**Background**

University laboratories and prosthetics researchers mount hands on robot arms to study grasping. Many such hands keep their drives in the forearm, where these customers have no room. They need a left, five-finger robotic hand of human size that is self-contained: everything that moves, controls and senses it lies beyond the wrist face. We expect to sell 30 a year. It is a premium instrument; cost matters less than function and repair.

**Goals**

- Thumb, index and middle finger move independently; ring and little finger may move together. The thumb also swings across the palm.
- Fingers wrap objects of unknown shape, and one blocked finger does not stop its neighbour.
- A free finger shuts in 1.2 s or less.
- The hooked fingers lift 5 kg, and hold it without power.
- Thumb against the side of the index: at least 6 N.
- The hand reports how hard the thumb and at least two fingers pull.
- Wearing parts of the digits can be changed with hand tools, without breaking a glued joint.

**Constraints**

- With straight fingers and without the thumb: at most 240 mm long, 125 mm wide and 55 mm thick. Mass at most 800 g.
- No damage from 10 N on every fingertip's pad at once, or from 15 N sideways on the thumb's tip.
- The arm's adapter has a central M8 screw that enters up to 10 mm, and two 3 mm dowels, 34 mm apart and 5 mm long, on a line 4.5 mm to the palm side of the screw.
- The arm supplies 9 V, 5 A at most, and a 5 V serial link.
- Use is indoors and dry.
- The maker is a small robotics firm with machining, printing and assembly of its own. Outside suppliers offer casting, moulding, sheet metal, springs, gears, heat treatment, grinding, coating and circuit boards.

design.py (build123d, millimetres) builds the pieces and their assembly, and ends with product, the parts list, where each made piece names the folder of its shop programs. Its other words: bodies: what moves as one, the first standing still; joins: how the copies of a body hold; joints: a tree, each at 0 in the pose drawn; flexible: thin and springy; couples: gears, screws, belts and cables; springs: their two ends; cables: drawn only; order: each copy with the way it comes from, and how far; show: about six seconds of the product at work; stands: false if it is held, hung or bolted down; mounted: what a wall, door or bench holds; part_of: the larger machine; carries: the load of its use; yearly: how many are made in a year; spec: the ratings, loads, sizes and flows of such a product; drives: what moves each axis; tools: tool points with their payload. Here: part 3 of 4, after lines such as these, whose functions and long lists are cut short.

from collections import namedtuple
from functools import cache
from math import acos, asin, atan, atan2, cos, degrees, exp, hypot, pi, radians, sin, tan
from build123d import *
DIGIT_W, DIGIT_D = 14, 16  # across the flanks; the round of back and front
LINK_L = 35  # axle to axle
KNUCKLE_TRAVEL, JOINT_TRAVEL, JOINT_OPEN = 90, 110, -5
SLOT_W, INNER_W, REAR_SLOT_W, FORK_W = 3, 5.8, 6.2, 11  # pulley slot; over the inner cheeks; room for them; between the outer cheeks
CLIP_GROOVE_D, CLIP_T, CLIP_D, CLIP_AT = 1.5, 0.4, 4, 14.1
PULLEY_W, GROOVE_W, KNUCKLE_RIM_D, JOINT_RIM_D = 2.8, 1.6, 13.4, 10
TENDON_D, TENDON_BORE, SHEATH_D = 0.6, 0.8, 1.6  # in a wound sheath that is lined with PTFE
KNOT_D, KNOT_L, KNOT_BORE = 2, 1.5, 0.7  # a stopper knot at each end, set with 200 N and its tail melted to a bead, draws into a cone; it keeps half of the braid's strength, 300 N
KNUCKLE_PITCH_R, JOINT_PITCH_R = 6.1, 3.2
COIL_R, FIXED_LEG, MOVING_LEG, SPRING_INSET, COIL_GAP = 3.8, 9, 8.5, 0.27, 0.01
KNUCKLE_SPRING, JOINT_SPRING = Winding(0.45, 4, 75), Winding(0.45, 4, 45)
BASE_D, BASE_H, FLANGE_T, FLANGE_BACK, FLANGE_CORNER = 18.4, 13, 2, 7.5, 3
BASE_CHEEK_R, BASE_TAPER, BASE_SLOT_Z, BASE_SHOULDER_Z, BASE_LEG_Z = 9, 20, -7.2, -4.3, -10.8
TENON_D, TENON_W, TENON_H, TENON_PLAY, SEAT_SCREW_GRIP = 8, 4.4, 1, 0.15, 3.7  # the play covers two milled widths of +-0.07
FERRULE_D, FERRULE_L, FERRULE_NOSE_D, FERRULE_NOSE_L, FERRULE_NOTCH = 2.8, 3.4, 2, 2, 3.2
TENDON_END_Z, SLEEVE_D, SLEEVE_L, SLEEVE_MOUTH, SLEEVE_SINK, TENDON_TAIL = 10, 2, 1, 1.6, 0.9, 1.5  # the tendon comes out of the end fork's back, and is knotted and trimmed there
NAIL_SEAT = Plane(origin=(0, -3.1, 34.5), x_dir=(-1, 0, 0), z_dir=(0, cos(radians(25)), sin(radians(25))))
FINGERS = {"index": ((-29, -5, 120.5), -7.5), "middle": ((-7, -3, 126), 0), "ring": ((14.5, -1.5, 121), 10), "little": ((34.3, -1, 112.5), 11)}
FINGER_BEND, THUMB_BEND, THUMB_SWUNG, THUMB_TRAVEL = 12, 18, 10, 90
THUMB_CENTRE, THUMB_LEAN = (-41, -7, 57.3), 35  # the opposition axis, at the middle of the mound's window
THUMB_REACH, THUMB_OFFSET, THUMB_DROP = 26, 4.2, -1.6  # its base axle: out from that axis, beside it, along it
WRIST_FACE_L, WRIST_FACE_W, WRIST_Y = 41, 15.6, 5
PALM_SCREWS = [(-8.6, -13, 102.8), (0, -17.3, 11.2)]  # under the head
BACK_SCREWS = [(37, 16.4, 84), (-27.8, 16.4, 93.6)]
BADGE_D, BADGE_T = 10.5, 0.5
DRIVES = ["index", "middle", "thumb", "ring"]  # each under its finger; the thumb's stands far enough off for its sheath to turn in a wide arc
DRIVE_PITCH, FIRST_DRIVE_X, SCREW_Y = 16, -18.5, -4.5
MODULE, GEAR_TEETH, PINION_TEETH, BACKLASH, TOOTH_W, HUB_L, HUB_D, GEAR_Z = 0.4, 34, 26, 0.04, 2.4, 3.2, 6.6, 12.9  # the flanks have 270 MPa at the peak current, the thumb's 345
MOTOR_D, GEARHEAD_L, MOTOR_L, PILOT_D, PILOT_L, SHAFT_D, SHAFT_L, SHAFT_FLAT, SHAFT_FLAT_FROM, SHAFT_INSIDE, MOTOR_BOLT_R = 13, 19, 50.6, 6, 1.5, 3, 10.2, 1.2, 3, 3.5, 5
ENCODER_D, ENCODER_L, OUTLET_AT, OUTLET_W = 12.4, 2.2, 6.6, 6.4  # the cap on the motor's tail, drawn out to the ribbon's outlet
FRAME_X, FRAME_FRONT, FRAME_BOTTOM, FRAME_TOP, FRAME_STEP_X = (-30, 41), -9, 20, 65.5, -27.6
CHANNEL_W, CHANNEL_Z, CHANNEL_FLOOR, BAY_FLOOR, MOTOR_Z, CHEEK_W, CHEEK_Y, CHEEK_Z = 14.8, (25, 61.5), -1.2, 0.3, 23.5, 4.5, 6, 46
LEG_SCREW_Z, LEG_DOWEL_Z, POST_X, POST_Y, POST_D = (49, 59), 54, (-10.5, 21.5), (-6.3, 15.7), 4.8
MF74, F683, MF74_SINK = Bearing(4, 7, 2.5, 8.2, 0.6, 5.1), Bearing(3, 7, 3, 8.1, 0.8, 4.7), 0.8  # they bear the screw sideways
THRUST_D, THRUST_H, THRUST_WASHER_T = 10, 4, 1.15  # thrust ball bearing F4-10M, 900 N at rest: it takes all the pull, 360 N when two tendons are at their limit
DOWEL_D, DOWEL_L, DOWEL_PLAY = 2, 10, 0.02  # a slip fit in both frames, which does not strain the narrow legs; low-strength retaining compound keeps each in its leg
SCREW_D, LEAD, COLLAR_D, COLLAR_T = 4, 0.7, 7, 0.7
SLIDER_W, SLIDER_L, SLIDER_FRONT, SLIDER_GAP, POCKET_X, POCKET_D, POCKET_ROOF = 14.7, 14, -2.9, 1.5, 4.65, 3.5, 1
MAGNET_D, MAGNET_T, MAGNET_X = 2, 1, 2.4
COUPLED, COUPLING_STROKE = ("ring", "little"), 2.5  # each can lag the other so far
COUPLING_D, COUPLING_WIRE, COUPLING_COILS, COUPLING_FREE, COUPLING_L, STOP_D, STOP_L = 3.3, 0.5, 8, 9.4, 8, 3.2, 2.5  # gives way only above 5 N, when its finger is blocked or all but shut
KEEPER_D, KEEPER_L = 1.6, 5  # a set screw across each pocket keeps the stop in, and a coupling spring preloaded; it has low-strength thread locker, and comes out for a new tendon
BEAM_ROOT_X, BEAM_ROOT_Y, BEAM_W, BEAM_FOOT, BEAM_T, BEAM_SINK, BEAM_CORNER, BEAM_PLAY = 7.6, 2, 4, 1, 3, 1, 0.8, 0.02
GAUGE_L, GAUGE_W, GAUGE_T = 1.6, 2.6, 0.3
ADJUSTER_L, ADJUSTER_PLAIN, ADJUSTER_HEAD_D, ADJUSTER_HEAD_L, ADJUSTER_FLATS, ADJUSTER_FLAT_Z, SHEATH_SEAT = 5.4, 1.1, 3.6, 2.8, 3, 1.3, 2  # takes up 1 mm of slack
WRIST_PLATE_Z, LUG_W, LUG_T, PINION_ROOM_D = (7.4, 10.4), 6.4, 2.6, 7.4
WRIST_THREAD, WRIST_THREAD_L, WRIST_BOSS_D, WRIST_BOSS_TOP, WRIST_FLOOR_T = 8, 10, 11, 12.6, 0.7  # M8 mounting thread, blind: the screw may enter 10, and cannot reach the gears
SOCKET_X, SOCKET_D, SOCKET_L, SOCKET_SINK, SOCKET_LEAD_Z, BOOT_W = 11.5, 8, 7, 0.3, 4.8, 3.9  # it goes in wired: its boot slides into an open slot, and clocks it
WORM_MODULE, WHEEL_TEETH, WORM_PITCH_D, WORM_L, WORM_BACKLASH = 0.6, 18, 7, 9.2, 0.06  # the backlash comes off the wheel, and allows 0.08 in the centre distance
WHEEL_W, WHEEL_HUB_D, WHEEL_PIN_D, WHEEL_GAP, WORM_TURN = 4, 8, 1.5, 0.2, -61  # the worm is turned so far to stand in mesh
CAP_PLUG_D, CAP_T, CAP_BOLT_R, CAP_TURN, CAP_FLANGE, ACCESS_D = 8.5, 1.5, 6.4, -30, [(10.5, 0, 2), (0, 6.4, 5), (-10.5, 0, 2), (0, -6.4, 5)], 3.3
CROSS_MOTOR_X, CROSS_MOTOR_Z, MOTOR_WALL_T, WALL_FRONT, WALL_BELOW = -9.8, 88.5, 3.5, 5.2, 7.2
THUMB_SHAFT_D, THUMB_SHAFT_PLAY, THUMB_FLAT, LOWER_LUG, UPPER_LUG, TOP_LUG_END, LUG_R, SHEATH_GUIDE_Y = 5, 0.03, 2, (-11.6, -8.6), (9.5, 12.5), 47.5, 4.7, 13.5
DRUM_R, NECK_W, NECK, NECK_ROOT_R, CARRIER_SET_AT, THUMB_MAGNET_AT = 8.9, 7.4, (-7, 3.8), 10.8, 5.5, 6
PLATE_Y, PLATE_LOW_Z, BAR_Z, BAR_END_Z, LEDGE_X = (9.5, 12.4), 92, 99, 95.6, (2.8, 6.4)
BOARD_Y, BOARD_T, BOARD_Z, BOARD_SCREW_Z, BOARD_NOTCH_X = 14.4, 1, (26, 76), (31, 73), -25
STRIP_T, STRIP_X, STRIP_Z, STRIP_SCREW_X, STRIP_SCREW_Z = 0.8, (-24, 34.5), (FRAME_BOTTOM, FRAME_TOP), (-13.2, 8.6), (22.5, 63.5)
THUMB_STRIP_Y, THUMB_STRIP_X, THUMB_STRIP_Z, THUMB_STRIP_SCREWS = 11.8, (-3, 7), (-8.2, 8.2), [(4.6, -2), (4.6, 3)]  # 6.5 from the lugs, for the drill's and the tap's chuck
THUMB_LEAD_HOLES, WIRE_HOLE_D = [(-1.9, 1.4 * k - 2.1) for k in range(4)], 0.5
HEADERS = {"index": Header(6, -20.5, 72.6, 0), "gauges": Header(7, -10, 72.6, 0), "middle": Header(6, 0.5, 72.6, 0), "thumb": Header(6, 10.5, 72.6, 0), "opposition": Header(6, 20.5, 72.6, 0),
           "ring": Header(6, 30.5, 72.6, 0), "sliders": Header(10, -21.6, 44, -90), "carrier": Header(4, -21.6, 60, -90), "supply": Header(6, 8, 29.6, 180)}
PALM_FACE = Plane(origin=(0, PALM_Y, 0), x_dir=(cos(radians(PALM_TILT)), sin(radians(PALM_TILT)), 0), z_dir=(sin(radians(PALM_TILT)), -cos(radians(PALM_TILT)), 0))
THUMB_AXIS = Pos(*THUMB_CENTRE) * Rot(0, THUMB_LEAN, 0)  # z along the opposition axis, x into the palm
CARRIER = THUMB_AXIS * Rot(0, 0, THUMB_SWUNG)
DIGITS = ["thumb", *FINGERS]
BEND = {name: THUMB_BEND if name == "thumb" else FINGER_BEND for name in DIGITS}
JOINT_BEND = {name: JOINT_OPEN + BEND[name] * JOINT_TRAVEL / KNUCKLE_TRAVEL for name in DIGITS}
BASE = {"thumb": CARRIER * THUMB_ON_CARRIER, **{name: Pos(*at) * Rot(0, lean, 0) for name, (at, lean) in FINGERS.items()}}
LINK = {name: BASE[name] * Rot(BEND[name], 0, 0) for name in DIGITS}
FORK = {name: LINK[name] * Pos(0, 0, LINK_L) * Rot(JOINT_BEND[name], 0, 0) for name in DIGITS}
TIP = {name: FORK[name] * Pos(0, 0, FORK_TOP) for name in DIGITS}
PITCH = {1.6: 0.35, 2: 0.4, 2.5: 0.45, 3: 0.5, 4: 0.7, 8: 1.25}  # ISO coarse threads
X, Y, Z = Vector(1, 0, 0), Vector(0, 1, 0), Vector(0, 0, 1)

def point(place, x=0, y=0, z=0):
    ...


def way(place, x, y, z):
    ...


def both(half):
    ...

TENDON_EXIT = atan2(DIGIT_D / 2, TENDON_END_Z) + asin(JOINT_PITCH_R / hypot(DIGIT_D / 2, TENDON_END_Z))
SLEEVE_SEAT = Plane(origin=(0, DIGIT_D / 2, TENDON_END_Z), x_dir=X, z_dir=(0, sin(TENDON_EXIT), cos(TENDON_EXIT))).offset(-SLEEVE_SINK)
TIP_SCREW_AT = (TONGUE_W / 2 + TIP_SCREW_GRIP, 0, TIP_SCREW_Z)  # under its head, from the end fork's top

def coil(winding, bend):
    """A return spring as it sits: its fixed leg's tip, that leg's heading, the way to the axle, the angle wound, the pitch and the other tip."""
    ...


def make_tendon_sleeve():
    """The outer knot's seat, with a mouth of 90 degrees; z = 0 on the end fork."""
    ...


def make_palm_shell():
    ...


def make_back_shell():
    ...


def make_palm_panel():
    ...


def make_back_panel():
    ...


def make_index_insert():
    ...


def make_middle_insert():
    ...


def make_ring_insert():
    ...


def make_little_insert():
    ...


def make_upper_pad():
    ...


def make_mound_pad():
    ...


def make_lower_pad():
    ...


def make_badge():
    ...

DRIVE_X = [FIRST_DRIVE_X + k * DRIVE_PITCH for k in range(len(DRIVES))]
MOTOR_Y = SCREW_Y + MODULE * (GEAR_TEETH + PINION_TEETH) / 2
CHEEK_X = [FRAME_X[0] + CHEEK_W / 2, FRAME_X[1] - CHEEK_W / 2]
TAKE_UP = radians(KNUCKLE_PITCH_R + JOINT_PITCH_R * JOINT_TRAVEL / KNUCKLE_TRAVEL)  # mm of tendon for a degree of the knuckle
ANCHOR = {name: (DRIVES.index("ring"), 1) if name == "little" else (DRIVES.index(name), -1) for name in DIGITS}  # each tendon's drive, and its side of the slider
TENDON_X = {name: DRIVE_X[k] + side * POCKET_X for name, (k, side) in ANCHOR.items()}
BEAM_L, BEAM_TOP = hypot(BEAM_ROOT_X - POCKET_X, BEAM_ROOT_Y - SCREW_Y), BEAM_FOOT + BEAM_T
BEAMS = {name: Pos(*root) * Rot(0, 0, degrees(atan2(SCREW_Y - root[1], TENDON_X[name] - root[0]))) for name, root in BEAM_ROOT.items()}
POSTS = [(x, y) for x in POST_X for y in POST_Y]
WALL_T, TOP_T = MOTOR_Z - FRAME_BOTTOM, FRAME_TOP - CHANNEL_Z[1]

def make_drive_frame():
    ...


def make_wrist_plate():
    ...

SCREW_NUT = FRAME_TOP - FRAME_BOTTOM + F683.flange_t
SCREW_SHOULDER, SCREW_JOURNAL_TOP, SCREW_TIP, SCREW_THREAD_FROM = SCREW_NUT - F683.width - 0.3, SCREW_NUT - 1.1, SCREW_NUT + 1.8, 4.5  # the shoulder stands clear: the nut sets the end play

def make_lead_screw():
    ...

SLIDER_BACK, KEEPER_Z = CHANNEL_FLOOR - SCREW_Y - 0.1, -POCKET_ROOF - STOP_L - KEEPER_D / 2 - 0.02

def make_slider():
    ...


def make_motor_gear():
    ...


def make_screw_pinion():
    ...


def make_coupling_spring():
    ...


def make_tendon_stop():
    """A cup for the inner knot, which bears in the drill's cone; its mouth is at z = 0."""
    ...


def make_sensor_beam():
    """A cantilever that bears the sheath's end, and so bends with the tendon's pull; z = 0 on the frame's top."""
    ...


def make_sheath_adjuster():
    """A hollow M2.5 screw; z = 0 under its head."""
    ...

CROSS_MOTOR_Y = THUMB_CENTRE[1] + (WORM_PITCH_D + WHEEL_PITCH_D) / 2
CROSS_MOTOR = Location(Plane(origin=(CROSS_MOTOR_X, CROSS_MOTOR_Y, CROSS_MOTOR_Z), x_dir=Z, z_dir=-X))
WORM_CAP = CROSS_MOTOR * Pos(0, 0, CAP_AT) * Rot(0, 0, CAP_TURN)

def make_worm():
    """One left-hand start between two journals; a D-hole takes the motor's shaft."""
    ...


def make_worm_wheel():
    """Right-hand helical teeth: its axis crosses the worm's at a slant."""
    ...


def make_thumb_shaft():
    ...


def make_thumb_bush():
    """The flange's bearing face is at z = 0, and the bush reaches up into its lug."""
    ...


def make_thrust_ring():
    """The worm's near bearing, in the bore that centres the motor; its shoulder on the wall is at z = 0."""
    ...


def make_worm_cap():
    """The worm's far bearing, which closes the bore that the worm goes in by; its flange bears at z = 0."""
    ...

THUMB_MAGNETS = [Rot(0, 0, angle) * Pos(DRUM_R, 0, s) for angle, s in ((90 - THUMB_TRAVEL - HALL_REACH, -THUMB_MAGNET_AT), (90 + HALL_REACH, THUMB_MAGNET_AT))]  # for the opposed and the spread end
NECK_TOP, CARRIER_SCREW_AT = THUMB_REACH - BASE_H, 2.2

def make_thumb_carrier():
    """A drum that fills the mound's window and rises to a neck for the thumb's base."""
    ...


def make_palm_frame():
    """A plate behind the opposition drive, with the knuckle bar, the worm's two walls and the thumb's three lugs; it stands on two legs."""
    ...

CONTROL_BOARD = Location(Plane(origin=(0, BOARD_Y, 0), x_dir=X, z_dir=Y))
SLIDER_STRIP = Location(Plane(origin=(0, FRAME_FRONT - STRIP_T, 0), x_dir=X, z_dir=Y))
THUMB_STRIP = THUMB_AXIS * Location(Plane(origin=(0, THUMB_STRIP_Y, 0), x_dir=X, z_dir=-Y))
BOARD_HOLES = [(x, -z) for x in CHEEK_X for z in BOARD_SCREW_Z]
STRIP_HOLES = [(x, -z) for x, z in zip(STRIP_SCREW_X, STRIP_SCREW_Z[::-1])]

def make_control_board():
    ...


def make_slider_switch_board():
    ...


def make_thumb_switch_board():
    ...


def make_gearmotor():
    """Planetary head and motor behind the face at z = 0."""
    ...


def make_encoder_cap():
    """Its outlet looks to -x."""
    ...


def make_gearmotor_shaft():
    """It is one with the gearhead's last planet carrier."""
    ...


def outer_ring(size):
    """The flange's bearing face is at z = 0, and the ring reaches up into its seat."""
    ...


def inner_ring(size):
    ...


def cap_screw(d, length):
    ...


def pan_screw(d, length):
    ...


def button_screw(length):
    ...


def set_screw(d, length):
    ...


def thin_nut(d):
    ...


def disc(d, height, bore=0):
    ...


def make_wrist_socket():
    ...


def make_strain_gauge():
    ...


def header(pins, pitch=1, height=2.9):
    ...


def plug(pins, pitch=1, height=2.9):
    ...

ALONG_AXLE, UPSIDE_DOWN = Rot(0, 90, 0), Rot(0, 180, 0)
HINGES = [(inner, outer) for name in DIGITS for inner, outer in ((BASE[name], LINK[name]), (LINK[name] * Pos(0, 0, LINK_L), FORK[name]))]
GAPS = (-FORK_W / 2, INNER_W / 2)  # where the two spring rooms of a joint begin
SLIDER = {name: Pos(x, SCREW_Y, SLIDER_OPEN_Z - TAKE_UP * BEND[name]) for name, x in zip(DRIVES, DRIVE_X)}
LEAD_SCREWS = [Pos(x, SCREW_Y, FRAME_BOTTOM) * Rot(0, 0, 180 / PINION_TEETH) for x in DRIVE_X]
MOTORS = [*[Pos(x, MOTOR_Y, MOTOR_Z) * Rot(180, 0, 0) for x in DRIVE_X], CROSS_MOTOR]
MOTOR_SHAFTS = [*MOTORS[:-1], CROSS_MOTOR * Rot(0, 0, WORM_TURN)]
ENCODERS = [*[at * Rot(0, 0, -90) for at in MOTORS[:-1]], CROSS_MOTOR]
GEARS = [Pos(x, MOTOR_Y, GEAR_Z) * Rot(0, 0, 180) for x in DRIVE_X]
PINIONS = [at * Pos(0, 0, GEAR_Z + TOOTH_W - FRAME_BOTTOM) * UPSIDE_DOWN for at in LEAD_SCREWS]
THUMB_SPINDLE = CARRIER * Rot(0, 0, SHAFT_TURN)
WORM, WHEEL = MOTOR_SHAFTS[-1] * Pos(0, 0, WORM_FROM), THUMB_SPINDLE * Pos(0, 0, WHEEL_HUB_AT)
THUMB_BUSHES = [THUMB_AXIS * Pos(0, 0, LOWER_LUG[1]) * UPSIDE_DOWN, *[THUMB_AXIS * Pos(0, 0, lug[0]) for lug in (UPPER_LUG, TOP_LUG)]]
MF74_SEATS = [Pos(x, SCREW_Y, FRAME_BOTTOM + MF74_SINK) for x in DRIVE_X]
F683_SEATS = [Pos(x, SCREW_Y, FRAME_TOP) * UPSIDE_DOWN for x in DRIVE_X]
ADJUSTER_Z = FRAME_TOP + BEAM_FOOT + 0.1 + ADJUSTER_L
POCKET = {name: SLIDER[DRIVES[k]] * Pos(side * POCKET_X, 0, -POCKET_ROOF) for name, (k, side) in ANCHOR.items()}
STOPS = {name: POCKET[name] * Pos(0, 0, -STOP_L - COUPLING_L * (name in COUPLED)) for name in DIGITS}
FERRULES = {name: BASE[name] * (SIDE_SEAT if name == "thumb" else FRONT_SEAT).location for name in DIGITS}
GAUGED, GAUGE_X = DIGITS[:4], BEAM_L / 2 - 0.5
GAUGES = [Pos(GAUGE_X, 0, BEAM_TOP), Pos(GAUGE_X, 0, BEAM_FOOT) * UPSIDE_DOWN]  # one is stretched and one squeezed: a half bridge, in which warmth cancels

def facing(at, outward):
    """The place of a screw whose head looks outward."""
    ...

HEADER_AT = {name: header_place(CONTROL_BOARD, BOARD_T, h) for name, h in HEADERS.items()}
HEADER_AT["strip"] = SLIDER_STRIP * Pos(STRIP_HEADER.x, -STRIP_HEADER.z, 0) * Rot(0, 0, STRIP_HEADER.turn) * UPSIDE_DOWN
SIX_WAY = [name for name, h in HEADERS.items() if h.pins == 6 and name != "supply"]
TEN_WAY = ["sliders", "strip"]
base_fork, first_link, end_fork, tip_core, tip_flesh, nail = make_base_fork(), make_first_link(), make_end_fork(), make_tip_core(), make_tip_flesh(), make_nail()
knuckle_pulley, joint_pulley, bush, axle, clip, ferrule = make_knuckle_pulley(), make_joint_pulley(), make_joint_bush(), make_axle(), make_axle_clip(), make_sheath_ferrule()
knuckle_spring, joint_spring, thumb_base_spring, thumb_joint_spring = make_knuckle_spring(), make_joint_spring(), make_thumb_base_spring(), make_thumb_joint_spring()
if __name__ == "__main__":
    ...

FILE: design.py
    motor, motor_shaft, gear, pinion, lead_screw, slider = make_gearmotor(), make_gearmotor_shaft(), make_motor_gear(), make_screw_pinion(), make_lead_screw(), make_slider()
    beam, adjuster, gauge, coupling_spring = make_sensor_beam(), make_sheath_adjuster(), make_strain_gauge(), make_coupling_spring()
    mf74_outer, mf74_inner, f683_outer, f683_inner = outer_ring(MF74), inner_ring(MF74), outer_ring(F683), inner_ring(F683)
    thrust_fixed, thrust_turning = disc(THRUST_D, THRUST_WASHER_T, SCREW_D + 0.2), disc(THRUST_D - 0.2, THRUST_H - THRUST_WASHER_T, SCREW_D)
    magnet, tendon_stop, sleeve, dowel = disc(MAGNET_D, MAGNET_T), make_tendon_stop(), make_tendon_sleeve(), disc(DOWEL_D, DOWEL_L)
    strip_screw, cover_screw, board_screw, seat_screw = pan_screw(1.6, 3), pan_screw(2, 6), pan_screw(2, 5), button_screw(8)
    motor_screw, beam_screw, leg_screw, post_screw = cap_screw(1.6, 6), cap_screw(2, 8), pan_screw(2, 10), cap_screw(2.5, 16)
    hub_set, keeper, screw_nut, lock_nut = set_screw(2, 2), set_screw(KEEPER_D, KEEPER_L), thin_nut(2), thin_nut(2.5)
    thumb_bush, encoder = make_thumb_bush(), make_encoder_cap()
    header_6, plug_6, header_10, plug_10 = header(6), plug(6), header(10), plug(10)
    centred, hub = ALONG_AXLE * Pos(0, 0, -PULLEY_W / 2), TOOTH_W + HUB_L / 2
    assembly = Compound(children=[
        make_palm_frame(),  # Palm frame-1
        make_drive_frame(),  # Drive frame-1
        make_wrist_plate(),  # Wrist plate-1
        make_palm_shell(),  # Palm shell-1
        make_back_shell(),  # Back shell-1
        make_palm_panel(),  # Palm edge panel-1
        make_back_panel(),  # Back edge panel-1
        make_index_insert(),  # Index knuckle insert-1
        make_middle_insert(),  # Middle knuckle insert-1
        make_ring_insert(),  # Ring knuckle insert-1
        make_little_insert(),  # Little knuckle insert-1
        PALM_FACE.location * make_upper_pad(),  # Upper pad-1
        PALM_FACE.location * make_mound_pad(),  # Mound pad-1
        PALM_FACE.location * make_lower_pad(),  # Lower pad-1
        CROSS_MOTOR * Pos(0, 0, -MOTOR_L - BADGE_T) * make_badge(),  # Badge-1
        *[BASE[name] * base_fork for name in DIGITS],  # Base fork
        *[LINK[name] * first_link for name in DIGITS],  # First link
        *[FORK[name] * end_fork for name in DIGITS],  # End fork
        *[TIP[name] * tip_core for name in DIGITS],  # Tip core
        *[TIP[name] * tip_flesh for name in DIGITS],  # Tip flesh
        *[TIP[name] * NAIL_SEAT.location * nail for name in DIGITS],  # Nail
        *[BASE[name] * centred * knuckle_pulley for name in DIGITS],  # Knuckle pulley
        *[FORK[name] * centred * joint_pulley for name in DIGITS],  # Joint pulley
        *[outer * Pos(DIGIT_W / 2, 0, 0) * Rot(0, -90, 0) * axle for inner, outer in HINGES],  # Axle
        *[outer * Pos(DIGIT_W / 2 - CLIP_AT - 0.05, 0, 0) * Rot(0, -90, 0) * Rot(0, 0, 90) * clip for inner, outer in HINGES],  # Axle clip
        *[inner * facing((x, 0, 0), (x, 0, 0)) * bush for inner, outer in HINGES for x in both(INNER_W / 2)],  # Joint bush
        *[BASE["thumb"] * Pos(x + SPRING_INSET, 0, 0) * thumb_base_spring for x in GAPS],  # Thumb base spring
        *[LINK["thumb"] * Pos(x + SPRING_INSET, 0, LINK_L) * thumb_joint_spring for x in GAPS],  # Thumb joint spring
        *[BASE[name] * Pos(x + SPRING_INSET, 0, 0) * knuckle_spring for name in FINGERS for x in GAPS],  # Knuckle spring
        *[LINK[name] * Pos(x + SPRING_INSET, 0, LINK_L) * joint_spring for name in FINGERS for x in GAPS],  # Joint spring
        *[FORK[name] * SLEEVE_SEAT.location * sleeve for name in DIGITS],  # Tendon sleeve
        *[TIP[name] * facing(TIP_SCREW_AT, X) * motor_screw for name in DIGITS],  # Tip screw
        *[FERRULES[name] * ferrule for name in DIGITS],  # Sheath ferrule
        *[BASE[name] * facing((0, 0, -BASE_H - SEAT_SCREW_GRIP), -Z) * seat_screw for name in FINGERS],  # Seat screw
        *[at * motor for at in MOTORS],  # Gearmotor
        *[at * motor_shaft for at in MOTOR_SHAFTS],  # Gearmotor shaft
        *[at * encoder for at in ENCODERS],  # Encoder cap
        *[at * Pos(x, 0, t) * motor_screw for at, t in zip(MOTORS, [WALL_T] * 4 + [MOTOR_WALL_T]) for x in both(MOTOR_BOLT_R)],  # Motor screw
        *[at * gear for at in GEARS],  # Motor gear
        *[at * pinion for at in PINIONS],  # Screw pinion
        *[at * facing((0, -SHAFT_FLAT - 2, hub), -Y) * hub_set for at in PINIONS + GEARS],  # Hub set screw
        *[at * lead_screw for at in LEAD_SCREWS],  # Lead screw
        *[at * Pos(0, 0, -THRUST_WASHER_T) * thrust_fixed for at in LEAD_SCREWS],  # Thrust bearing housing washer
        *[at * Pos(0, 0, -THRUST_H) * thrust_turning for at in LEAD_SCREWS],  # Thrust bearing balls and shaft washer
        *[at * mf74_outer for at in MF74_SEATS],  # MF74 outer ring
        *[at * mf74_inner for at in MF74_SEATS],  # MF74 inner ring
        *[at * f683_outer for at in F683_SEATS],  # F683 outer ring
        *[at * f683_inner for at in F683_SEATS],  # F683 inner ring
        *[at * Pos(0, 0, SCREW_NUT) * screw_nut for at in LEAD_SCREWS],  # Lead screw nut
        *[at * slider for at in SLIDER.values()],  # Slider
        *[at * facing((MAGNET_X, SLIDER_FRONT, -SLIDER_L / 2), Y) * magnet for at in SLIDER.values()],  # Magnet
        *[CARRIER * at * facing((-0.1, 0, 0), -X) * magnet for at in THUMB_MAGNETS],  # Magnet
        *[POCKET[name] * Pos(0, 0, -COUPLING_L) * coupling_spring for name in COUPLED],  # Coupling spring
        *[STOPS[name] * tendon_stop for name in DIGITS],  # Tendon stop
        *[STOPS[name] * facing((0, -KEEPER_L / 2, KEEPER_Z + POCKET_ROOF + STOP_L), -Y) * keeper for name in DIGITS],  # Keeper screw
        *[BEAMS[name] * beam for name in DIGITS],  # Sensor beam
        *[BEAMS[name] * Pos(0, 0, BEAM_TOP) * beam_screw for name in DIGITS],  # Beam screw
        *[BEAMS[name] * at * gauge for name in GAUGED for at in GAUGES],  # Strain gauge
        *[Pos(TENDON_X[name], SCREW_Y, ADJUSTER_Z) * adjuster for name in DIGITS],  # Sheath adjuster
        *[BEAMS[name] * Pos(BEAM_L, 0, BEAM_TOP) * Rot(0, 0, 30) * lock_nut for name in DIGITS],  # Adjuster nut
        WORM * make_worm(),  # Worm-1
        WHEEL * make_worm_wheel(),  # Worm wheel-1
        THUMB_SPINDLE * make_thumb_shaft(),  # Thumb shaft-1
        WHEEL * facing((-WHEEL_HUB_D / 2, 0, HUB_L / 2), X) * disc(WHEEL_PIN_D + 0.04, WHEEL_HUB_D, 0.9),  # Wheel pin-1
        *[at * thumb_bush for at in THUMB_BUSHES],  # Thumb bush
        CROSS_MOTOR * Pos(0, 0, MOTOR_WALL_T) * make_thrust_ring(),  # Thrust ring-1
        WORM_CAP * make_worm_cap(),  # Worm cap-1
        *[WORM_CAP * Pos(x, 0, CAP_T) * motor_screw for x in both(CAP_BOLT_R)],  # Worm cap screw
        CARRIER * make_thumb_carrier(),  # Thumb carrier-1
        CARRIER * facing((CARRIER_SCREW_AT, THUMB_OFFSET, THUMB_DROP), X) * cap_screw(2.5, 20),  # Thumb screw-1
        THUMB_SPINDLE * facing((THUMB_FLAT + 6, 0, CARRIER_SET_AT), X) * set_screw(3, 6),  # Carrier set screw-1
        *[facing((x, PLATE_Y[1], z), Y) * leg_screw for x in CHEEK_X for z in LEG_SCREW_Z],  # Leg screw
        *[facing((x, PLATE_Y[1], LEG_DOWEL_Z), -Y) * dowel for x in CHEEK_X],  # Leg dowel
        *[facing((x, y, WRIST_PLATE_Z[0]), -Z) * post_screw for x, y in POSTS],  # Wrist screw
        Pos(SOCKET_X, WRIST_Y, SOCKET_SINK) * make_wrist_socket(),  # Wrist socket-1
        facing((SOCKET_X, WRIST_Y - SOCKET_D / 2 - 3, SOCKET_L / 2), -Y) * set_screw(2, 3),  # Socket set screw-1
        CONTROL_BOARD * make_control_board(),  # Control board-1
        SLIDER_STRIP * make_slider_switch_board(),  # Slider switch board-1
        THUMB_STRIP * make_thumb_switch_board(),  # Thumb switch board-1
        *[CONTROL_BOARD * Pos(x, y, BOARD_T) * board_screw for x, y in BOARD_HOLES],  # Board screw
        *[SLIDER_STRIP * facing((x, y, 0), -Z) * strip_screw for x, y in STRIP_HOLES],  # Switch board screw
        *[THUMB_STRIP * Pos(x, y, STRIP_T) * strip_screw for x, y in THUMB_STRIP_SCREWS],  # Switch board screw
        *[HEADER_AT[name] * header_6 for name in SIX_WAY],  # Six-way header
        *[HEADER_AT[name] * plug_6 for name in SIX_WAY],  # Six-way plug
        *[HEADER_AT[name] * header_10 for name in TEN_WAY],  # Ten-way header
        *[HEADER_AT[name] * plug_10 for name in TEN_WAY],  # Ten-way plug
        HEADER_AT["gauges"] * header(7),  # Seven-way header-1
        HEADER_AT["gauges"] * plug(7),  # Seven-way plug-1
        HEADER_AT["carrier"] * header(4),  # Four-way header-1
        HEADER_AT["carrier"] * plug(4),  # Four-way plug-1
        HEADER_AT["supply"] * header(6, 1.5, 2),  # Supply header-1
        HEADER_AT["supply"] * plug(6, 1.5, 2),  # Supply plug-1
        facing(PALM_SCREWS[0], -Y) * cover_screw,  # Cover screw-1
        *[facing(at, Y) * cover_screw for at in BACK_SCREWS],  # Cover screw
        facing(PALM_SCREWS[1], -Y) * pan_screw(2, 8),  # Long cover screw-1
    ])


# ---- The product
def copies(piece, *numbers):
    return [f"{piece}-{n}" for n in numbers]


def made(folder, material, finish):
    return {"folder": folder, "material": material, "finish": finish}


def put(names, come_from=None, travel=20, **more):
    step = {"put": [names] if isinstance(names, str) else names, **more}
    return step if come_from is None else {**step, "from": come_from, "travel": travel}


def on(body, place, at, heading):
    return [body, point(place, *at), way(place, *heading)]


def fixed(at, heading):
    return ["palm", Vector(at), Vector(heading).normalized()]


def spring_copies(name, level):
    """The two return springs of a digit's knuckle (level 0) or outer joint (1)."""
    if name == "thumb":
        return copies(("Thumb base spring", "Thumb joint spring")[level], 1, 2)
    k = 2 * list(FINGERS).index(name)
    return copies(("Knuckle spring", "Joint spring")[level], k + 1, k + 2)


PINCH = {"thumb opposition": 60, "thumb base": 8, "index knuckle": 36}
ROOT = {name: "thumb carrier" if name == "thumb" else "palm" for name in DIGITS}
KNUCKLE = {name: "thumb base" if name == "thumb" else f"{name} knuckle" for name in DIGITS}
OUTER = {name: "thumb end joint" if name == "thumb" else f"{name} middle joint" for name in DIGITS}
# "glue" between metal pieces is retaining or thread-locking compound; set screws, and the screws of motors and frames, get it too
bodies, joins, joints, couples, springs, digit_groups = {"palm": ["Palm frame-1"]}, [], [], [], [], []

bodies["thumb carrier"] = ["Thumb carrier-1", "Thumb shaft-1", "Worm wheel-1", "Wheel pin-1", "Carrier set screw-1", "Thumb screw-1", *copies("Magnet", 5, 6),
                           "Base fork-1", "Knuckle pulley-1", "Sheath ferrule-1", *copies("Joint bush", 1, 2), *spring_copies("thumb", 0)]
bodies["worm"] = ["Worm-1", "Gearmotor shaft-5"]
joints += [{"name": "thumb opposition", "type": "hinge", "on": "palm", "moves": "thumb carrier", "at": THUMB_CENTRE, "axis": way(THUMB_AXIS, 0, 0, 1), "range": [-THUMB_SWUNG, THUMB_TRAVEL - THUMB_SWUNG]},
           {"name": "opposition motor", "type": "hinge", "on": "palm", "moves": "worm", "at": point(WORM), "axis": X}]
couples.append({"follows": "opposition motor", "drive": "thumb opposition", "ratio": -WHEEL_TEETH, "between": ["Worm-1", "Worm wheel-1"]})

for n, name in enumerate(DIGITS, 1):
    link, tip, axis = f"{name} first link", f"{name} end link", way(BASE[name], 1, 0, 0)
    bodies[link] = [f"First link-{n}", f"Axle-{2 * n - 1}", f"Axle clip-{2 * n - 1}", f"Joint pulley-{n}", *copies("Joint bush", 4 * n - 1, 4 * n), *spring_copies(name, 1)]
    bodies[tip] = [f"End fork-{n}", f"Tip screw-{n}", f"Tip core-{n}", f"Tip flesh-{n}", f"Nail-{n}", f"Axle-{2 * n}", f"Axle clip-{2 * n}", f"Tendon sleeve-{n}"]
    joints += [{"name": KNUCKLE[name], "type": "hinge", "on": ROOT[name], "moves": link, "at": point(BASE[name]), "axis": axis, "range": [-BEND[name], KNUCKLE_TRAVEL - BEND[name]]},
               {"name": OUTER[name], "type": "hinge", "on": link, "moves": tip, "at": point(FORK[name]), "axis": axis,
                "range": [JOINT_OPEN - JOINT_BEND[name], JOINT_OPEN + JOINT_TRAVEL - JOINT_BEND[name]]}]
    # One tendon drives both joints: the ratio is the mean of a free digit, whose knuckle leads. One that meets the work or the palm, as the thumb does before its end, goes on at its other joint or stalls
    couples.append({"follows": OUTER[name], "drive": KNUCKLE[name], "ratio": JOINT_TRAVEL / KNUCKLE_TRAVEL, "cable": True})
    joins += [[f"Tip flesh-{n}", f"Tip core-{n}", "overmould"], [f"Nail-{n}", f"Tip core-{n}", "glue"], [f"Sheath ferrule-{n}", f"Base fork-{n}", "glue"]]
    steps = [put(f"Base fork-{n}"), put(f"Sheath ferrule-{n}", way(FERRULES[name], 0, 0, -1), 8)]
    for level, (winding, bend, inner_body, outer_body) in enumerate([(KNUCKLE_SPRING, BEND[name], ROOT[name], link), (JOINT_SPRING, JOINT_BEND[name], link, tip)]):
        k, path = 2 * n - 1 + level, coil(winding, bend)
        inner, outer = HINGES[k - 1]
        for copy, x, side in zip(spring_copies(name, level), GAPS, (-1, 1)):
            place = inner * Pos(x + SPRING_INSET, 0, 0)
            springs.append({"copy": copy, "from": [inner_body, point(place, *path.start)], "to": [outer_body, point(place, *path.end)]})
        joins += [[copy, ("Base fork", "First link")[level] + f"-{n}", "press"] for copy in copies("Joint bush", 2 * k - 1, 2 * k)]
        # A slave pin, as long as both bushes, centres the pulley until the axle pushes it out. The outer link comes from the back, so that its shells wind the springs' free legs; at the knuckle a hook holds these forward until they bear
        steps += [put(("Knuckle pulley", "Joint pulley")[level] + f"-{n}", way(inner, 0, 0, 1), 20),
                  *[put(copy, axis * side, 8) for copy, side in zip(copies("Joint bush", 2 * k - 1, 2 * k), (-1, 1))],
                  *[put(copy, axis * side, 8) for copy, side in zip(spring_copies(name, level), (-1, 1))],
                  put(("First link", "End fork")[level] + f"-{n}", way(outer, 0, 1, 0), 20), put(f"Axle-{k}", axis, 18), put(f"Axle clip-{k}", way(outer, 0, -1, 0), 6)]
    up = way(FORK[name], 0, 0, 1)
    digit_groups += [{"group": f"{name} tip", "steps": [put(f"Tip core-{n}"), put(f"Tip flesh-{n}", up, 45), put(f"Nail-{n}", way(TIP[name] * NAIL_SEAT.location, 0, 0, 1), 8)]},
                     {"group": name, "steps": [*steps, put(f"@{name} tip", up, 12), put(f"Tip screw-{n}", axis, 12)]}]

drive_groups = []
for n, (name, x) in enumerate(zip(DRIVES, DRIVE_X), 1):
    held = [k for k, digit in enumerate(DIGITS, 1) if ANCHOR[digit][0] == n - 1]
    coupling = copies("Coupling spring", 1, 2) if name in COUPLED else []
    keepers, thrust = copies("Keeper screw", *held), [f"Thrust bearing housing washer-{n}", f"Thrust bearing balls and shaft washer-{n}"]
    bodies[f"{name} slider"] = [f"Slider-{n}", f"Magnet-{n}", *copies("Tendon stop", *held), *coupling, *keepers]
    bodies[f"{name} lead screw"] = [f"Lead screw-{n}", f"Screw pinion-{n}", f"Hub set screw-{n}", f"Lead screw nut-{n}", f"MF74 inner ring-{n}", f"F683 inner ring-{n}", thrust[1]]
    bodies[f"{name} motor shaft"] = [f"Gearmotor shaft-{n}", f"Motor gear-{n}", f"Hub set screw-{n + len(DRIVES)}"]
    joints += [{"name": f"{name} slider", "type": "slide", "on": "palm", "moves": f"{name} slider", "at": point(SLIDER[name]), "axis": -Z,
                "range": [-TAKE_UP * BEND[name], TAKE_UP * (KNUCKLE_TRAVEL - BEND[name])]},
               {"name": f"{name} lead screw", "type": "hinge", "on": "palm", "moves": f"{name} lead screw", "at": (x, SCREW_Y, FRAME_BOTTOM), "axis": Z},
               {"name": f"{name} motor", "type": "hinge", "on": "palm", "moves": f"{name} motor shaft", "at": (x, MOTOR_Y, MOTOR_Z), "axis": Z}]
    couples += [{"follows": f"{name} slider", "drive": KNUCKLE[name], "ratio": TAKE_UP, "cable": True},
                {"follows": f"{name} lead screw", "drive": f"{name} slider", "ratio": 360 / LEAD, "between": [f"Lead screw-{n}", f"Slider-{n}"]},
                {"follows": f"{name} motor", "drive": f"{name} lead screw", "ratio": -PINION_TEETH / GEAR_TEETH, "between": [f"Motor gear-{n}", f"Screw pinion-{n}"]}]
    joins += [[copy, f"Slider-{n}", "glue"] for copy in (f"Magnet-{n}", *keepers)]
    joins += [[f"MF74 outer ring-{n}", "Drive frame-1", "press"], [f"F683 outer ring-{n}", "Drive frame-1", "press"], [f"Lead screw nut-{n}", f"Lead screw-{n}", "glue"]]
    steps = [put(f"Slider-{n}"), put(f"Magnet-{n}", -Y, 4), put(coupling, -Z, 14), put(copies("Tendon stop", *held), -Z, 14), put(keepers, -Y, 8)]
    drive_groups += [{"group": f"{name} slider", "steps": [step for step in steps if step["put"]]}, {"group": f"{name} lead screw", "steps": [put(f"Lead screw-{n}"), put(thrust, Z, 55)]}]
for n, name in enumerate(GAUGED, 1):
    pair = copies("Strain gauge", 2 * n - 1, 2 * n)
    joins += [[copy, f"Sensor beam-{n}", "glue"] for copy in pair]
    drive_groups.append({"group": f"{name} sensor", "steps": [put(f"Sensor beam-{n}"), put(pair[0], Z, 4), put(pair[1], -Z, 4)]})
couples.append({"follows": KNUCKLE["little"], "drive": "ring slider", "ratio": 1 / TAKE_UP, "cable": True})

INSERTS = [f"{name.capitalize()} knuckle insert-1" for name in FINGERS]
PADS = ["Upper pad-1", "Mound pad-1", "Lower pad-1"]
CONNECTORS = {**{name: ("Six-way", n) for n, name in enumerate(SIX_WAY, 1)}, **{name: ("Ten-way", n) for n, name in enumerate(TEN_WAY, 1)}, "gauges": ("Seven-way", 1),
              "carrier": ("Four-way", 1), "supply": ("Supply", 1)}
joins += [*[[copy, "Palm shell-1", "glue"] for copy in (*PADS, "Palm edge panel-1")], *[[copy, "Back shell-1", "glue"] for copy in (*INSERTS, "Back edge panel-1")], ["Badge-1", "Encoder cap-5", "glue"],
          ["Wheel pin-1", "Worm wheel-1", "press"], ["Wheel pin-1", "Thumb shaft-1", "press"], *[[copy, "Palm frame-1", "glue"] for copy in ("Thrust ring-1", *copies("Thumb bush", 1, 2, 3))],
          *[[copy, "Thumb carrier-1", "glue"] for copy in copies("Magnet", 5, 6)], *[[copy, "Palm frame-1", "glue"] for copy in copies("Leg dowel", 1, 2)],
          *[[f"{kind} header-{n}", "Slider switch board-1" if name == "strip" else "Control board-1", "solder"] for name, (kind, n) in CONNECTORS.items()],
          *[[f"{kind} plug-{n}", f"{kind} header-{n}", "press"] for kind, n in CONNECTORS.values()]]  # plugs hold by friction, the supply's by a latch too


# Tendons and sheaths
def wrap(inner_body, inner, outer_body, outer, r, start=0, beyond=0):
    """A tendon's full turn round a pulley, from the front over the top."""
    def at(body, place, angle):
        a = radians(angle)
        return on(body, place, ((angle / 360 - 0.5) * (TENDON_D + 0.1), -r * cos(a), r * sin(a)), (0, sin(a), cos(a)))
    return [*[at(inner_body, inner, a) for a in sorted({start, 0, 65, 130})], *[at(outer_body, outer, a) for a in sorted({250, 305, 360, 360 + beyond})]]


DOWN_AXIS = way(THUMB_AXIS, 0, 0, -1)

# No sheath is bent tighter than about R7, the bend of the thumb's outer loop. The index's passes behind the thumb's shaft, the thumb's under the opposition motor
SHEATH_WAYS = {"thumb": [fixed((5.6, -4.1, 81.4), (-0.8, 0.1, 0.6)), fixed((-3.1, -2.3, 82.7), (-0.9, 0.27, -0.3)), fixed((-20.2, 2.8, 76.6), (-0.9, 0.27, -0.3)),
                         *[on("palm", THUMB_AXIS, (0, SHEATH_GUIDE_Y, s), (0, 0, -1)) for s in (UPPER_LUG[1] + 0.5, -15)],
                         fixed((-61.8, 4.1, 31), (-0.75, -0.6, -0.3)), ["thumb carrier", Vector(-67.7, -3.8, 33.5), Vector(-0.25, -0.65, 0.7).normalized()]],
               "index": [fixed((-23.6, -3.7, 79.6), (-0.22, 0.23, 1)), fixed((-26.8, -5.5, 91.4), (-0.1, -0.45, 1))],
               "middle": [fixed((-4.5, -9.2, 101), (-0.2, 0, 1))], "ring": [fixed((17.5, -6, 90.5), (-0.6, -0.13, 1))], "little": []}


def sheath_points(name, seated=False):
    """From the adjuster's mouth to the ferrule's, or from the floor of one's socket to the other's."""
    adjuster = [fixed((TENDON_X[name], SCREW_Y, ADJUSTER_Z + ADJUSTER_HEAD_L - depth), Z) for depth in (SHEATH_SEAT - 0.1, 0)]
    ferrule = [on(ROOT[name], FERRULES[name], (0, 0, depth - FERRULE_L), (0, 0, 1)) for depth in (0, 2.2)]
    points = [*adjuster, *SHEATH_WAYS[name], *ferrule]
    return points if seated else points[1:-1]


def tendon_points(name):
    """From the stop in the slider, through the sheath, round both pulleys and straight out of the end fork's back. It is threaded this way, drawn taut, marked, and knotted last with the digit bent by hand; nothing bonded covers it."""
    link, tip, slider = f"{name} first link", f"{name} end link", f"{DRIVES[ANCHOR[name][0]]} slider"
    return [on(slider, STOPS[name], (0, 0, 0), (0, 0, 1)), on(slider, POCKET[name], (0, 0, POCKET_ROOF), (0, 0, 1)), *sheath_points(name),
            on(ROOT[name], FERRULES[name], (0, 0, FERRULE_NOSE_L), (0, 0, 1)),
            *wrap(ROOT[name], BASE[name], link, LINK[name], KNUCKLE_PITCH_R, BASE_TAPER - 90 if name == "thumb" else 0),
            *wrap(link, LINK[name] * Pos(0, 0, LINK_L), tip, FORK[name], JOINT_PITCH_R, beyond=degrees(TENDON_EXIT)),
            *[on(tip, FORK[name] * SLEEVE_SEAT.location, (0, 0, z), (0, 0, 1)) for z in (-3.5, SLEEVE_L + KNOT_L + TENDON_TAIL)]]


def knot_points(name):
    """The tendon's knots, in its stop and on its sleeve. Each is drawn as a thick strand"""
    seats = [(f"{DRIVES[ANCHOR[name][0]]} slider", STOPS[name]), (f"{name} end link", FORK[name] * SLEEVE_SEAT.offset(SLEEVE_L).location)]
    return [[on(body, place, (0, 0, z), (0, 0, 1)) for z in (0, KNOT_L)] for body, place in seats]


def sheath_turn(name):
    """All the bends of a sheath together, in radians."""
    points = sheath_points(name)
    return radians(sum((b - a).get_angle(u) + (b - a).get_angle(v) for (_, a, u), (_, b, v) in zip(points, points[1:])))


def knuckle_torque(drive, pull):
    """N m from a slider's pull, less the sheaths' friction and the return springs; ring and little finger together."""
    digits = [name for name in DIGITS if DRIVES[ANCHOR[name][0]] == drive]
    return round(sum(pull / len(digits) * exp(-SHEATH_FRICTION * sheath_turn(name)) - SPRING_PULL for name in digits) * KNUCKLE_PITCH_R / 1000, 2)


def plugged(name, x=0):
    return on("palm", HEADER_AT[name], (x, -4.6, 1.4), (0, 1, 0))


def lead(d, finish, *points):
    return {"d": d, "finish": finish, "through": list(points)}


def gauge_lead(name, pin):
    """Up from the beam, along the motors' tails under the thumb's sheath, and over the board's edge."""
    x, to = point(BEAMS[name] * GAUGES[0]).X, HEADERS["gauges"].x + pin
    return [*[on("palm", BEAMS[name] * GAUGES[0], (0, 0, z), (0, 0, 1)) for z in (GAUGE_T, 2)], fixed(((x + to) / 2, 2.5 + pin * 0.8, MOTOR_END + 1), (to - x, 4, 1)),
            fixed((to, 7, MOTOR_END + 2.5), (0, 1, 0.7)), fixed((to, 13.5, 80), Y), plugged("gauges", pin)]


BRAID = "grey HMPE cord"
MOTOR_END = MOTOR_Z + MOTOR_L
RIBBON_X, RIBBON_Z = CROSS_MOTOR_X + MOTOR_L - ENCODER_L / 2, CROSS_MOTOR_Z - OUTLET_AT
OPPOSITION_WIRES = [*[("#d8cdbb", k) for k in (-2.5, -1.5, -0.5, 0.5)], ("#c8283c", 1.5), ("black", 2.5)]  # the encoder's ribbon and the motor's pair
SUPPLY_WIRES = [(colour, 60 * k, 1.5 * k - 3.75) for k, colour in enumerate(("red", "red", "white", "white", "black", "black"))]  # AWG 26, two to each pole
# Rails: 9 V, 5 A peak from the wrist socket, by the supply lead, to five DRV8870 bridges (3.6 A each), which chop a finger motor's current at 1.1 A, the thumb's at 1.8 A and the opposition motor's at 0.8 A.
# The thumb's controller holds it to 1.1 A as well, but for the last 0.3 s of a key grip, while the other motors rest; its screw keeps that squeeze.
# The main controller lets three motors at most reach their peaks at once, and holds the others to their rated currents by their bridges' references: 4.3 A in all.
# The controllers cut a motor off after a second over 0.8 A (opposition: 0.41 A), as soon as it has stood still for a second, and while the thermistor over the motors reads more than 60 C;
# 5 V, 0.2 A from the fused regulator, for the six controllers, the encoders, the Hall switches and the gauges. The supply lead also carries the serial link.
# Each motor and its encoder: a six-way ribbon to its own bridge, shunt monitor and controller. Eight slider switches: the ten-way lead. Two thumb switches: the four-way lead.
# Four half bridges: three cores each, to the seven-way plug and an amplifier. The hand has no brake or stop button: its screws and worm lock themselves, and the host cuts the 9 V.
cables = [*[lead(TENDON_D, BRAID, *tendon_points(name)) for name in DIGITS],
          *[lead(SHEATH_D, "stainless steel", *sheath_points(name, seated=True)) for name in DIGITS],
          *[lead(0.9, "#d8cdbb plastic", fixed((x, MOTOR_Y - 2, MOTOR_END), Z), fixed(((x + HEADERS[name].x) / 2, 11.3, 80), (HEADERS[name].x - x, 11, 0)), plugged(name)) for name, x in zip(DRIVES, DRIVE_X)],
          *[lead(0.8, f"{colour} plastic", fixed((RIBBON_X, CROSS_MOTOR_Y + k, RIBBON_Z + 0.2), -Z), fixed((RIBBON_X - 4, CROSS_MOTOR_Y + k, 77.8), -X),
                 fixed((HEADERS["opposition"].x + k, 10, 81 - 0.1 * k), Y), plugged("opposition", k)) for colour, k in OPPOSITION_WIRES],
          *[lead(0.6, "#c8283c plastic", *gauge_lead(name, k - 1.5)) for k, name in enumerate(DRIVES)],
          *[lead(0.2, "#c8283c plastic", on("palm", BEAMS[name] * GAUGES[1], (0, GAUGE_W / 2, GAUGE_T), (0, 1, 0)), on("palm", BEAMS[name], (GAUGE_X, BEAM_W / 2 + 1.3, BEAM_FOOT + BEAM_T / 2), (0, 0, 1)),
                 on("palm", BEAMS[name] * GAUGES[0], (0, GAUGE_W / 2, GAUGE_T), (0, -1, 0))) for name in GAUGED],
          lead(0.9, "#d8cdbb plastic", on("palm", HEADER_AT["strip"], (0, -4.6, 1.4), (0, -1, 0)), fixed((-31.8, -4, 41), Y), fixed((-31.8, 11, 41), Y), plugged("sliders")),
          lead(0.9, "#d8cdbb plastic", on("palm", THUMB_STRIP, (*THUMB_LEAD_HOLES[1], 0), (0, 0, -1)), on("palm", THUMB_STRIP, (-5, -0.7, -3.4), (-1, 0, 0)),
               on("palm", THUMB_STRIP, (-7.2, 0, -6), (0, 0, -1)), on("palm", THUMB_STRIP, (-3, 2, -9.8), (1, 0.3, 0)), plugged("carrier")),
          *[lead(0.8, f"{colour} plastic", *[fixed((SOCKET_X + 0.85 * cos(radians(a)), y, SOCKET_LEAD_Z + 0.85 * sin(radians(a))), Y) for y in (WRIST_Y + WRIST_FACE_W / 2, WRIST_Y + WRIST_FACE_W / 2 + 0.8)],
                 fixed((HEADERS["supply"].x + 2 - pin, 17.6, 12), Z), plugged("supply", pin)) for colour, a, pin in SUPPLY_WIRES],
          *[lead(KNOT_D, BRAID, *points) for name in DIGITS for points in knot_points(name)]]

UP_AXIS, INTO_PALM = -DOWN_AXIS, way(CARRIER, 1, 0, 0)
FOUR = (1, 2, 3, 4)
order = [
    *drive_groups, *digit_groups,
    {"group": "drives", "steps": [
        put("Drive frame-1"), *[put(f"@{name} slider", -Y, 12) for name in DRIVES],
        *[put([f"MF74 outer ring-{n}", f"MF74 inner ring-{n}"], -Z, 6) for n in FOUR], *[put(f"@{name} lead screw", -Z, 55) for name in DRIVES],
        *[put([f"F683 outer ring-{n}", f"F683 inner ring-{n}"], Z, 8) for n in FOUR], put(copies("Lead screw nut", *FOUR), Z, 5),
        *[put([f"Gearmotor-{n}", f"Gearmotor shaft-{n}", f"Encoder cap-{n}"], Z, 60) for n in FOUR], put(copies("Motor screw", *range(1, 9)), -Z, 15),
        put(copies("Motor gear", *FOUR), -Z, 12), put(copies("Screw pinion", *FOUR), -Z, 12),
        put(copies("Hub set screw", 5, 6, 7, 8), Y, 10), put(copies("Hub set screw", *FOUR), way(LEAD_SCREWS[0], 0, -1, 0), 6),
        *[put(f"@{name} sensor", Z, 12) for name in GAUGED], put("Sensor beam-5", Z, 12), put(copies("Beam screw", *FOUR, 5), Z, 14),
        put(copies("Adjuster nut", *FOUR, 5), Z, 8), put(copies("Sheath adjuster", *FOUR, 5), Z, 10)]},
    {"group": "wrist", "steps": [put("Wrist plate-1"), put("Wrist socket-1", -Z, 10), put("Socket set screw-1", -Y, 6)]},
    {"group": "carrier", "steps": [put("Thumb carrier-1"), *[put(f"Magnet-{n}", way(CARRIER * at, 1, 0, 0), 4) for n, at in enumerate(THUMB_MAGNETS, 5)],
                                   put("@thumb", -INTO_PALM, 10), put("Thumb screw-1", INTO_PALM, 28)]},
    {"group": "knuckles", "steps": [
        put("Palm frame-1"), *[step for n, name in enumerate(FINGERS, 1) for step in (put(f"@{name}", way(BASE[name], 0, 0, 1), 10), put(f"Seat screw-{n}", way(BASE[name], 0, 0, -1), 20))],
        put("Thrust ring-1", -X, 4), put(["Gearmotor-5", "Gearmotor shaft-5", "Encoder cap-5"], X, 20), put(copies("Motor screw", 9, 10), -X, 24), put("Worm-1", -X, 22),
        put("Worm cap-1", -X, 8), put(copies("Worm cap screw", 1, 2), -X, 8), put("Badge-1", X, 4),
        put("Thumb switch board-1", -Y, 20), put(copies("Switch board screw", 3, 4), -Y, 8),
        put("Thumb bush-1", UP_AXIS, 5), put(copies("Thumb bush", 2, 3), DOWN_AXIS, 5),
        put("@carrier", -Y, 25), put("Worm wheel-1", -Y, 20), put("Thumb shaft-1", DOWN_AXIS, 58), put(["Wheel pin-1", "Carrier set screw-1"], way(THUMB_SPINDLE, 1, 0, 0), 10)]},
    put("@wrist"), put("@drives", Z, 15), put(copies("Wrist screw", *FOUR), -Z, 25),
    put("@knuckles", Z, 45), put(copies("Leg dowel", 1, 2), Y, 12), put(copies("Leg screw", *FOUR), Y, 12),
    *[put(f"Tendon sleeve-{n}", way(FORK[name] * SLEEVE_SEAT.location, 0, 0, 1), 5) for n, name in enumerate(DIGITS, 1)],
    {"group": "switches", "steps": [put("Slider switch board-1"), put("Ten-way header-2", -Y, 5)]}, put("@switches", -Y, 10), put(copies("Switch board screw", 1, 2), -Y, 6),
    {"group": "board", "steps": [put("Control board-1"), put([f"{kind} header-{n}" for name, (kind, n) in CONNECTORS.items() if name != "strip"], Y, 5)]}, put("@board", Y, 10), put(copies("Board screw", *FOUR), Y, 8),
    *[put(f"{kind} plug-{n}", way(HEADER_AT[name], 0, -1, 0), 3.5) for name, (kind, n) in CONNECTORS.items()],
    {"group": "palm cover", "steps": [put("Palm shell-1"), *[put(copy, PALM_FACE.z_dir, 10) for copy in PADS], put("Palm edge panel-1", (1, -1, -0.3), 15)]},
    {"group": "back cover", "steps": [put("Back shell-1"), *[put(copy, (0, 1, 0.6), 12) for copy in INSERTS], put("Back edge panel-1", (1, 1, -0.3), 15)]},
    put("@palm cover", -Y, 40), put(["Cover screw-1", "Long cover screw-1"], -Y, 14), put("@back cover", Y, 25), put(copies("Cover screw", 2, 3), Y, 10)]

ALLOY, FRAME_ALLOY, STAINLESS, HARD_STAINLESS, BRONZE, FR4 = "aluminium 7075-T6", "aluminium 6061-T6", "stainless steel 303", "stainless steel 420", "phosphor bronze", "FR4"
GEAR_STEEL = "case-hardening steel 16MnCr5"
WHITE, BLUE, GREY, SKIN = "#f1f1ee paint", "#0d58a3 paint", "#8e9092 paint", "#a3a39e"
# Its winding has 2.8 Ohm and 5.4 mN m/A: 1 W of heat at the rated 0.6 A, and 1.8 W at the 0.8 A that it may carry for good
GEARMOTOR = "DC motor 13 mm, 3 W, 0.8 A continuous, on 9 V, with 14:1 planetary gearhead and incremental encoder"
PULL_RATED, PULL_PEAK = 50, 95  # N at a slider: at 0.6 A, and at 1.1 A for the second before the cut-off. The gearhead gives 36 and 67 N mm; the screw takes 0.5 N mm a newton
PULL_SQUEEZE = 157  # N at the thumb's slider at 1.8 A, for the key grip of 7 N
SHEATH_FRICTION, SPRING_PULL = 0.08, 3.9  # braid in PTFE; N for a shut knuckle's springs
LIFT, TENDON_LIMIT = 5, 180
SWING_RATED, SWING_PEAK = 0.1, 0.2  # N m at the thumb's carrier, at 0.41 A and 0.8 A

product = {
    "name": "Five-finger tendon hand",
    "yearly": 30,
    "pieces": {
        "Palm frame": made("palm_frame", ALLOY, "aluminium"), "Drive frame": made("drive_frame", FRAME_ALLOY, "aluminium"),
        "Wrist plate": {**made("wrist_plate", FRAME_ALLOY, "aluminium"),
                        "threads": [{"male": False, "d": WRIST_THREAD, "pitch": PITCH[WRIST_THREAD], "from": [0, WRIST_Y, 0], "to": [0, WRIST_Y, WRIST_THREAD_L]}]},
        "Palm shell": made("palm_shell", "PA12", WHITE), "Back shell": made("back_shell", "PA12", WHITE),
        "Palm edge panel": made("palm_panel", "PA12", BLUE), "Back edge panel": made("back_panel", "PA12", BLUE),
        **{f"{name.capitalize()} knuckle insert": made(f"{name}_insert", "PA12", GREY) for name in FINGERS},
        **{f"{name.capitalize()} pad": made(f"{name}_pad", "rubber", "#b3b4b2 rubber") for name in ("upper", "mound", "lower")},
        "Badge": made("badge", "acrylic", "#1478d2 plastic"),
        "Base fork": made("base_fork", ALLOY, "aluminium"), "First link": made("first_link", ALLOY, "aluminium"), "End fork": made("end_fork", ALLOY, "aluminium"),
        "Tip core": made("tip_core", "resin", "white plastic"), "Tip flesh": made("tip_flesh", "silicone", f"{SKIN} rubber"), "Nail": made("nail", "resin", f"{SKIN} plastic"),
        "Knuckle pulley": made("knuckle_pulley", BRONZE, "bronze"), "Joint pulley": made("joint_pulley", BRONZE, "bronze"), "Joint bush": made("joint_bush", BRONZE, "bronze"),
        "Axle": made("axle", HARD_STAINLESS, "stainless steel"), "Sheath ferrule": made("sheath_ferrule", STAINLESS, "stainless steel"),
        "Tendon stop": made("tendon_stop", STAINLESS, "stainless steel"), "Tendon sleeve": made("tendon_sleeve", STAINLESS, "stainless steel"),
        **{name: {**made(name.lower().replace(" ", "_"), "spring steel", "steel"), "flexible": True} for name in ("Knuckle spring", "Joint spring", "Thumb base spring", "Thumb joint spring")},
        "Motor gear": made("motor_gear", ALLOY, "aluminium"), "Screw pinion": made("screw_pinion", STAINLESS, "stainless steel"),
        "Lead screw": {**made("lead_screw", STAINLESS, "stainless steel"), "threads": [{"male": True, "d": SCREW_D, "pitch": LEAD, "from": [0, 0, SCREW_THREAD_FROM], "to": [0, 0, SCREW_SHOULDER]}]},
        "Slider": {**made("slider", BRONZE, "bronze"), "threads": [{"male": False, "d": SCREW_D, "pitch": LEAD, "from": [0, 0, 0], "to": [0, 0, -SLIDER_L]}]},
        "Coupling spring": made("coupling_spring", "spring steel", "steel"),
        "Sensor beam": {**made("sensor_beam", ALLOY, "aluminium"), "threads": [{"male": False, "d": 2.5, "pitch": PITCH[2.5], "from": [BEAM_L, 0, BEAM_FOOT], "to": [BEAM_L, 0, BEAM_TOP]}]},
        "Sheath adjuster": {**made("sheath_adjuster", "brass C360", "brass"), "threads": [{"male": True, "d": 2.5, "pitch": PITCH[2.5], "from": [0, 0, -ADJUSTER_PLAIN], "to": [0, 0, -ADJUSTER_L]}]},
        "Worm": made("worm", GEAR_STEEL, "blackened steel"), "Worm wheel": made("worm_wheel", GEAR_STEEL, "blackened steel"), "Thumb shaft": made("thumb_shaft", HARD_STAINLESS, "stainless steel"),
        "Thumb bush": made("thumb_bush", BRONZE, "bronze"), "Thrust ring": made("thrust_ring", BRONZE, "bronze"), "Worm cap": made("worm_cap", BRONZE, "bronze"),
        "Thumb carrier": made("thumb_carrier", FRAME_ALLOY, "#8b8480 anodised aluminium"),
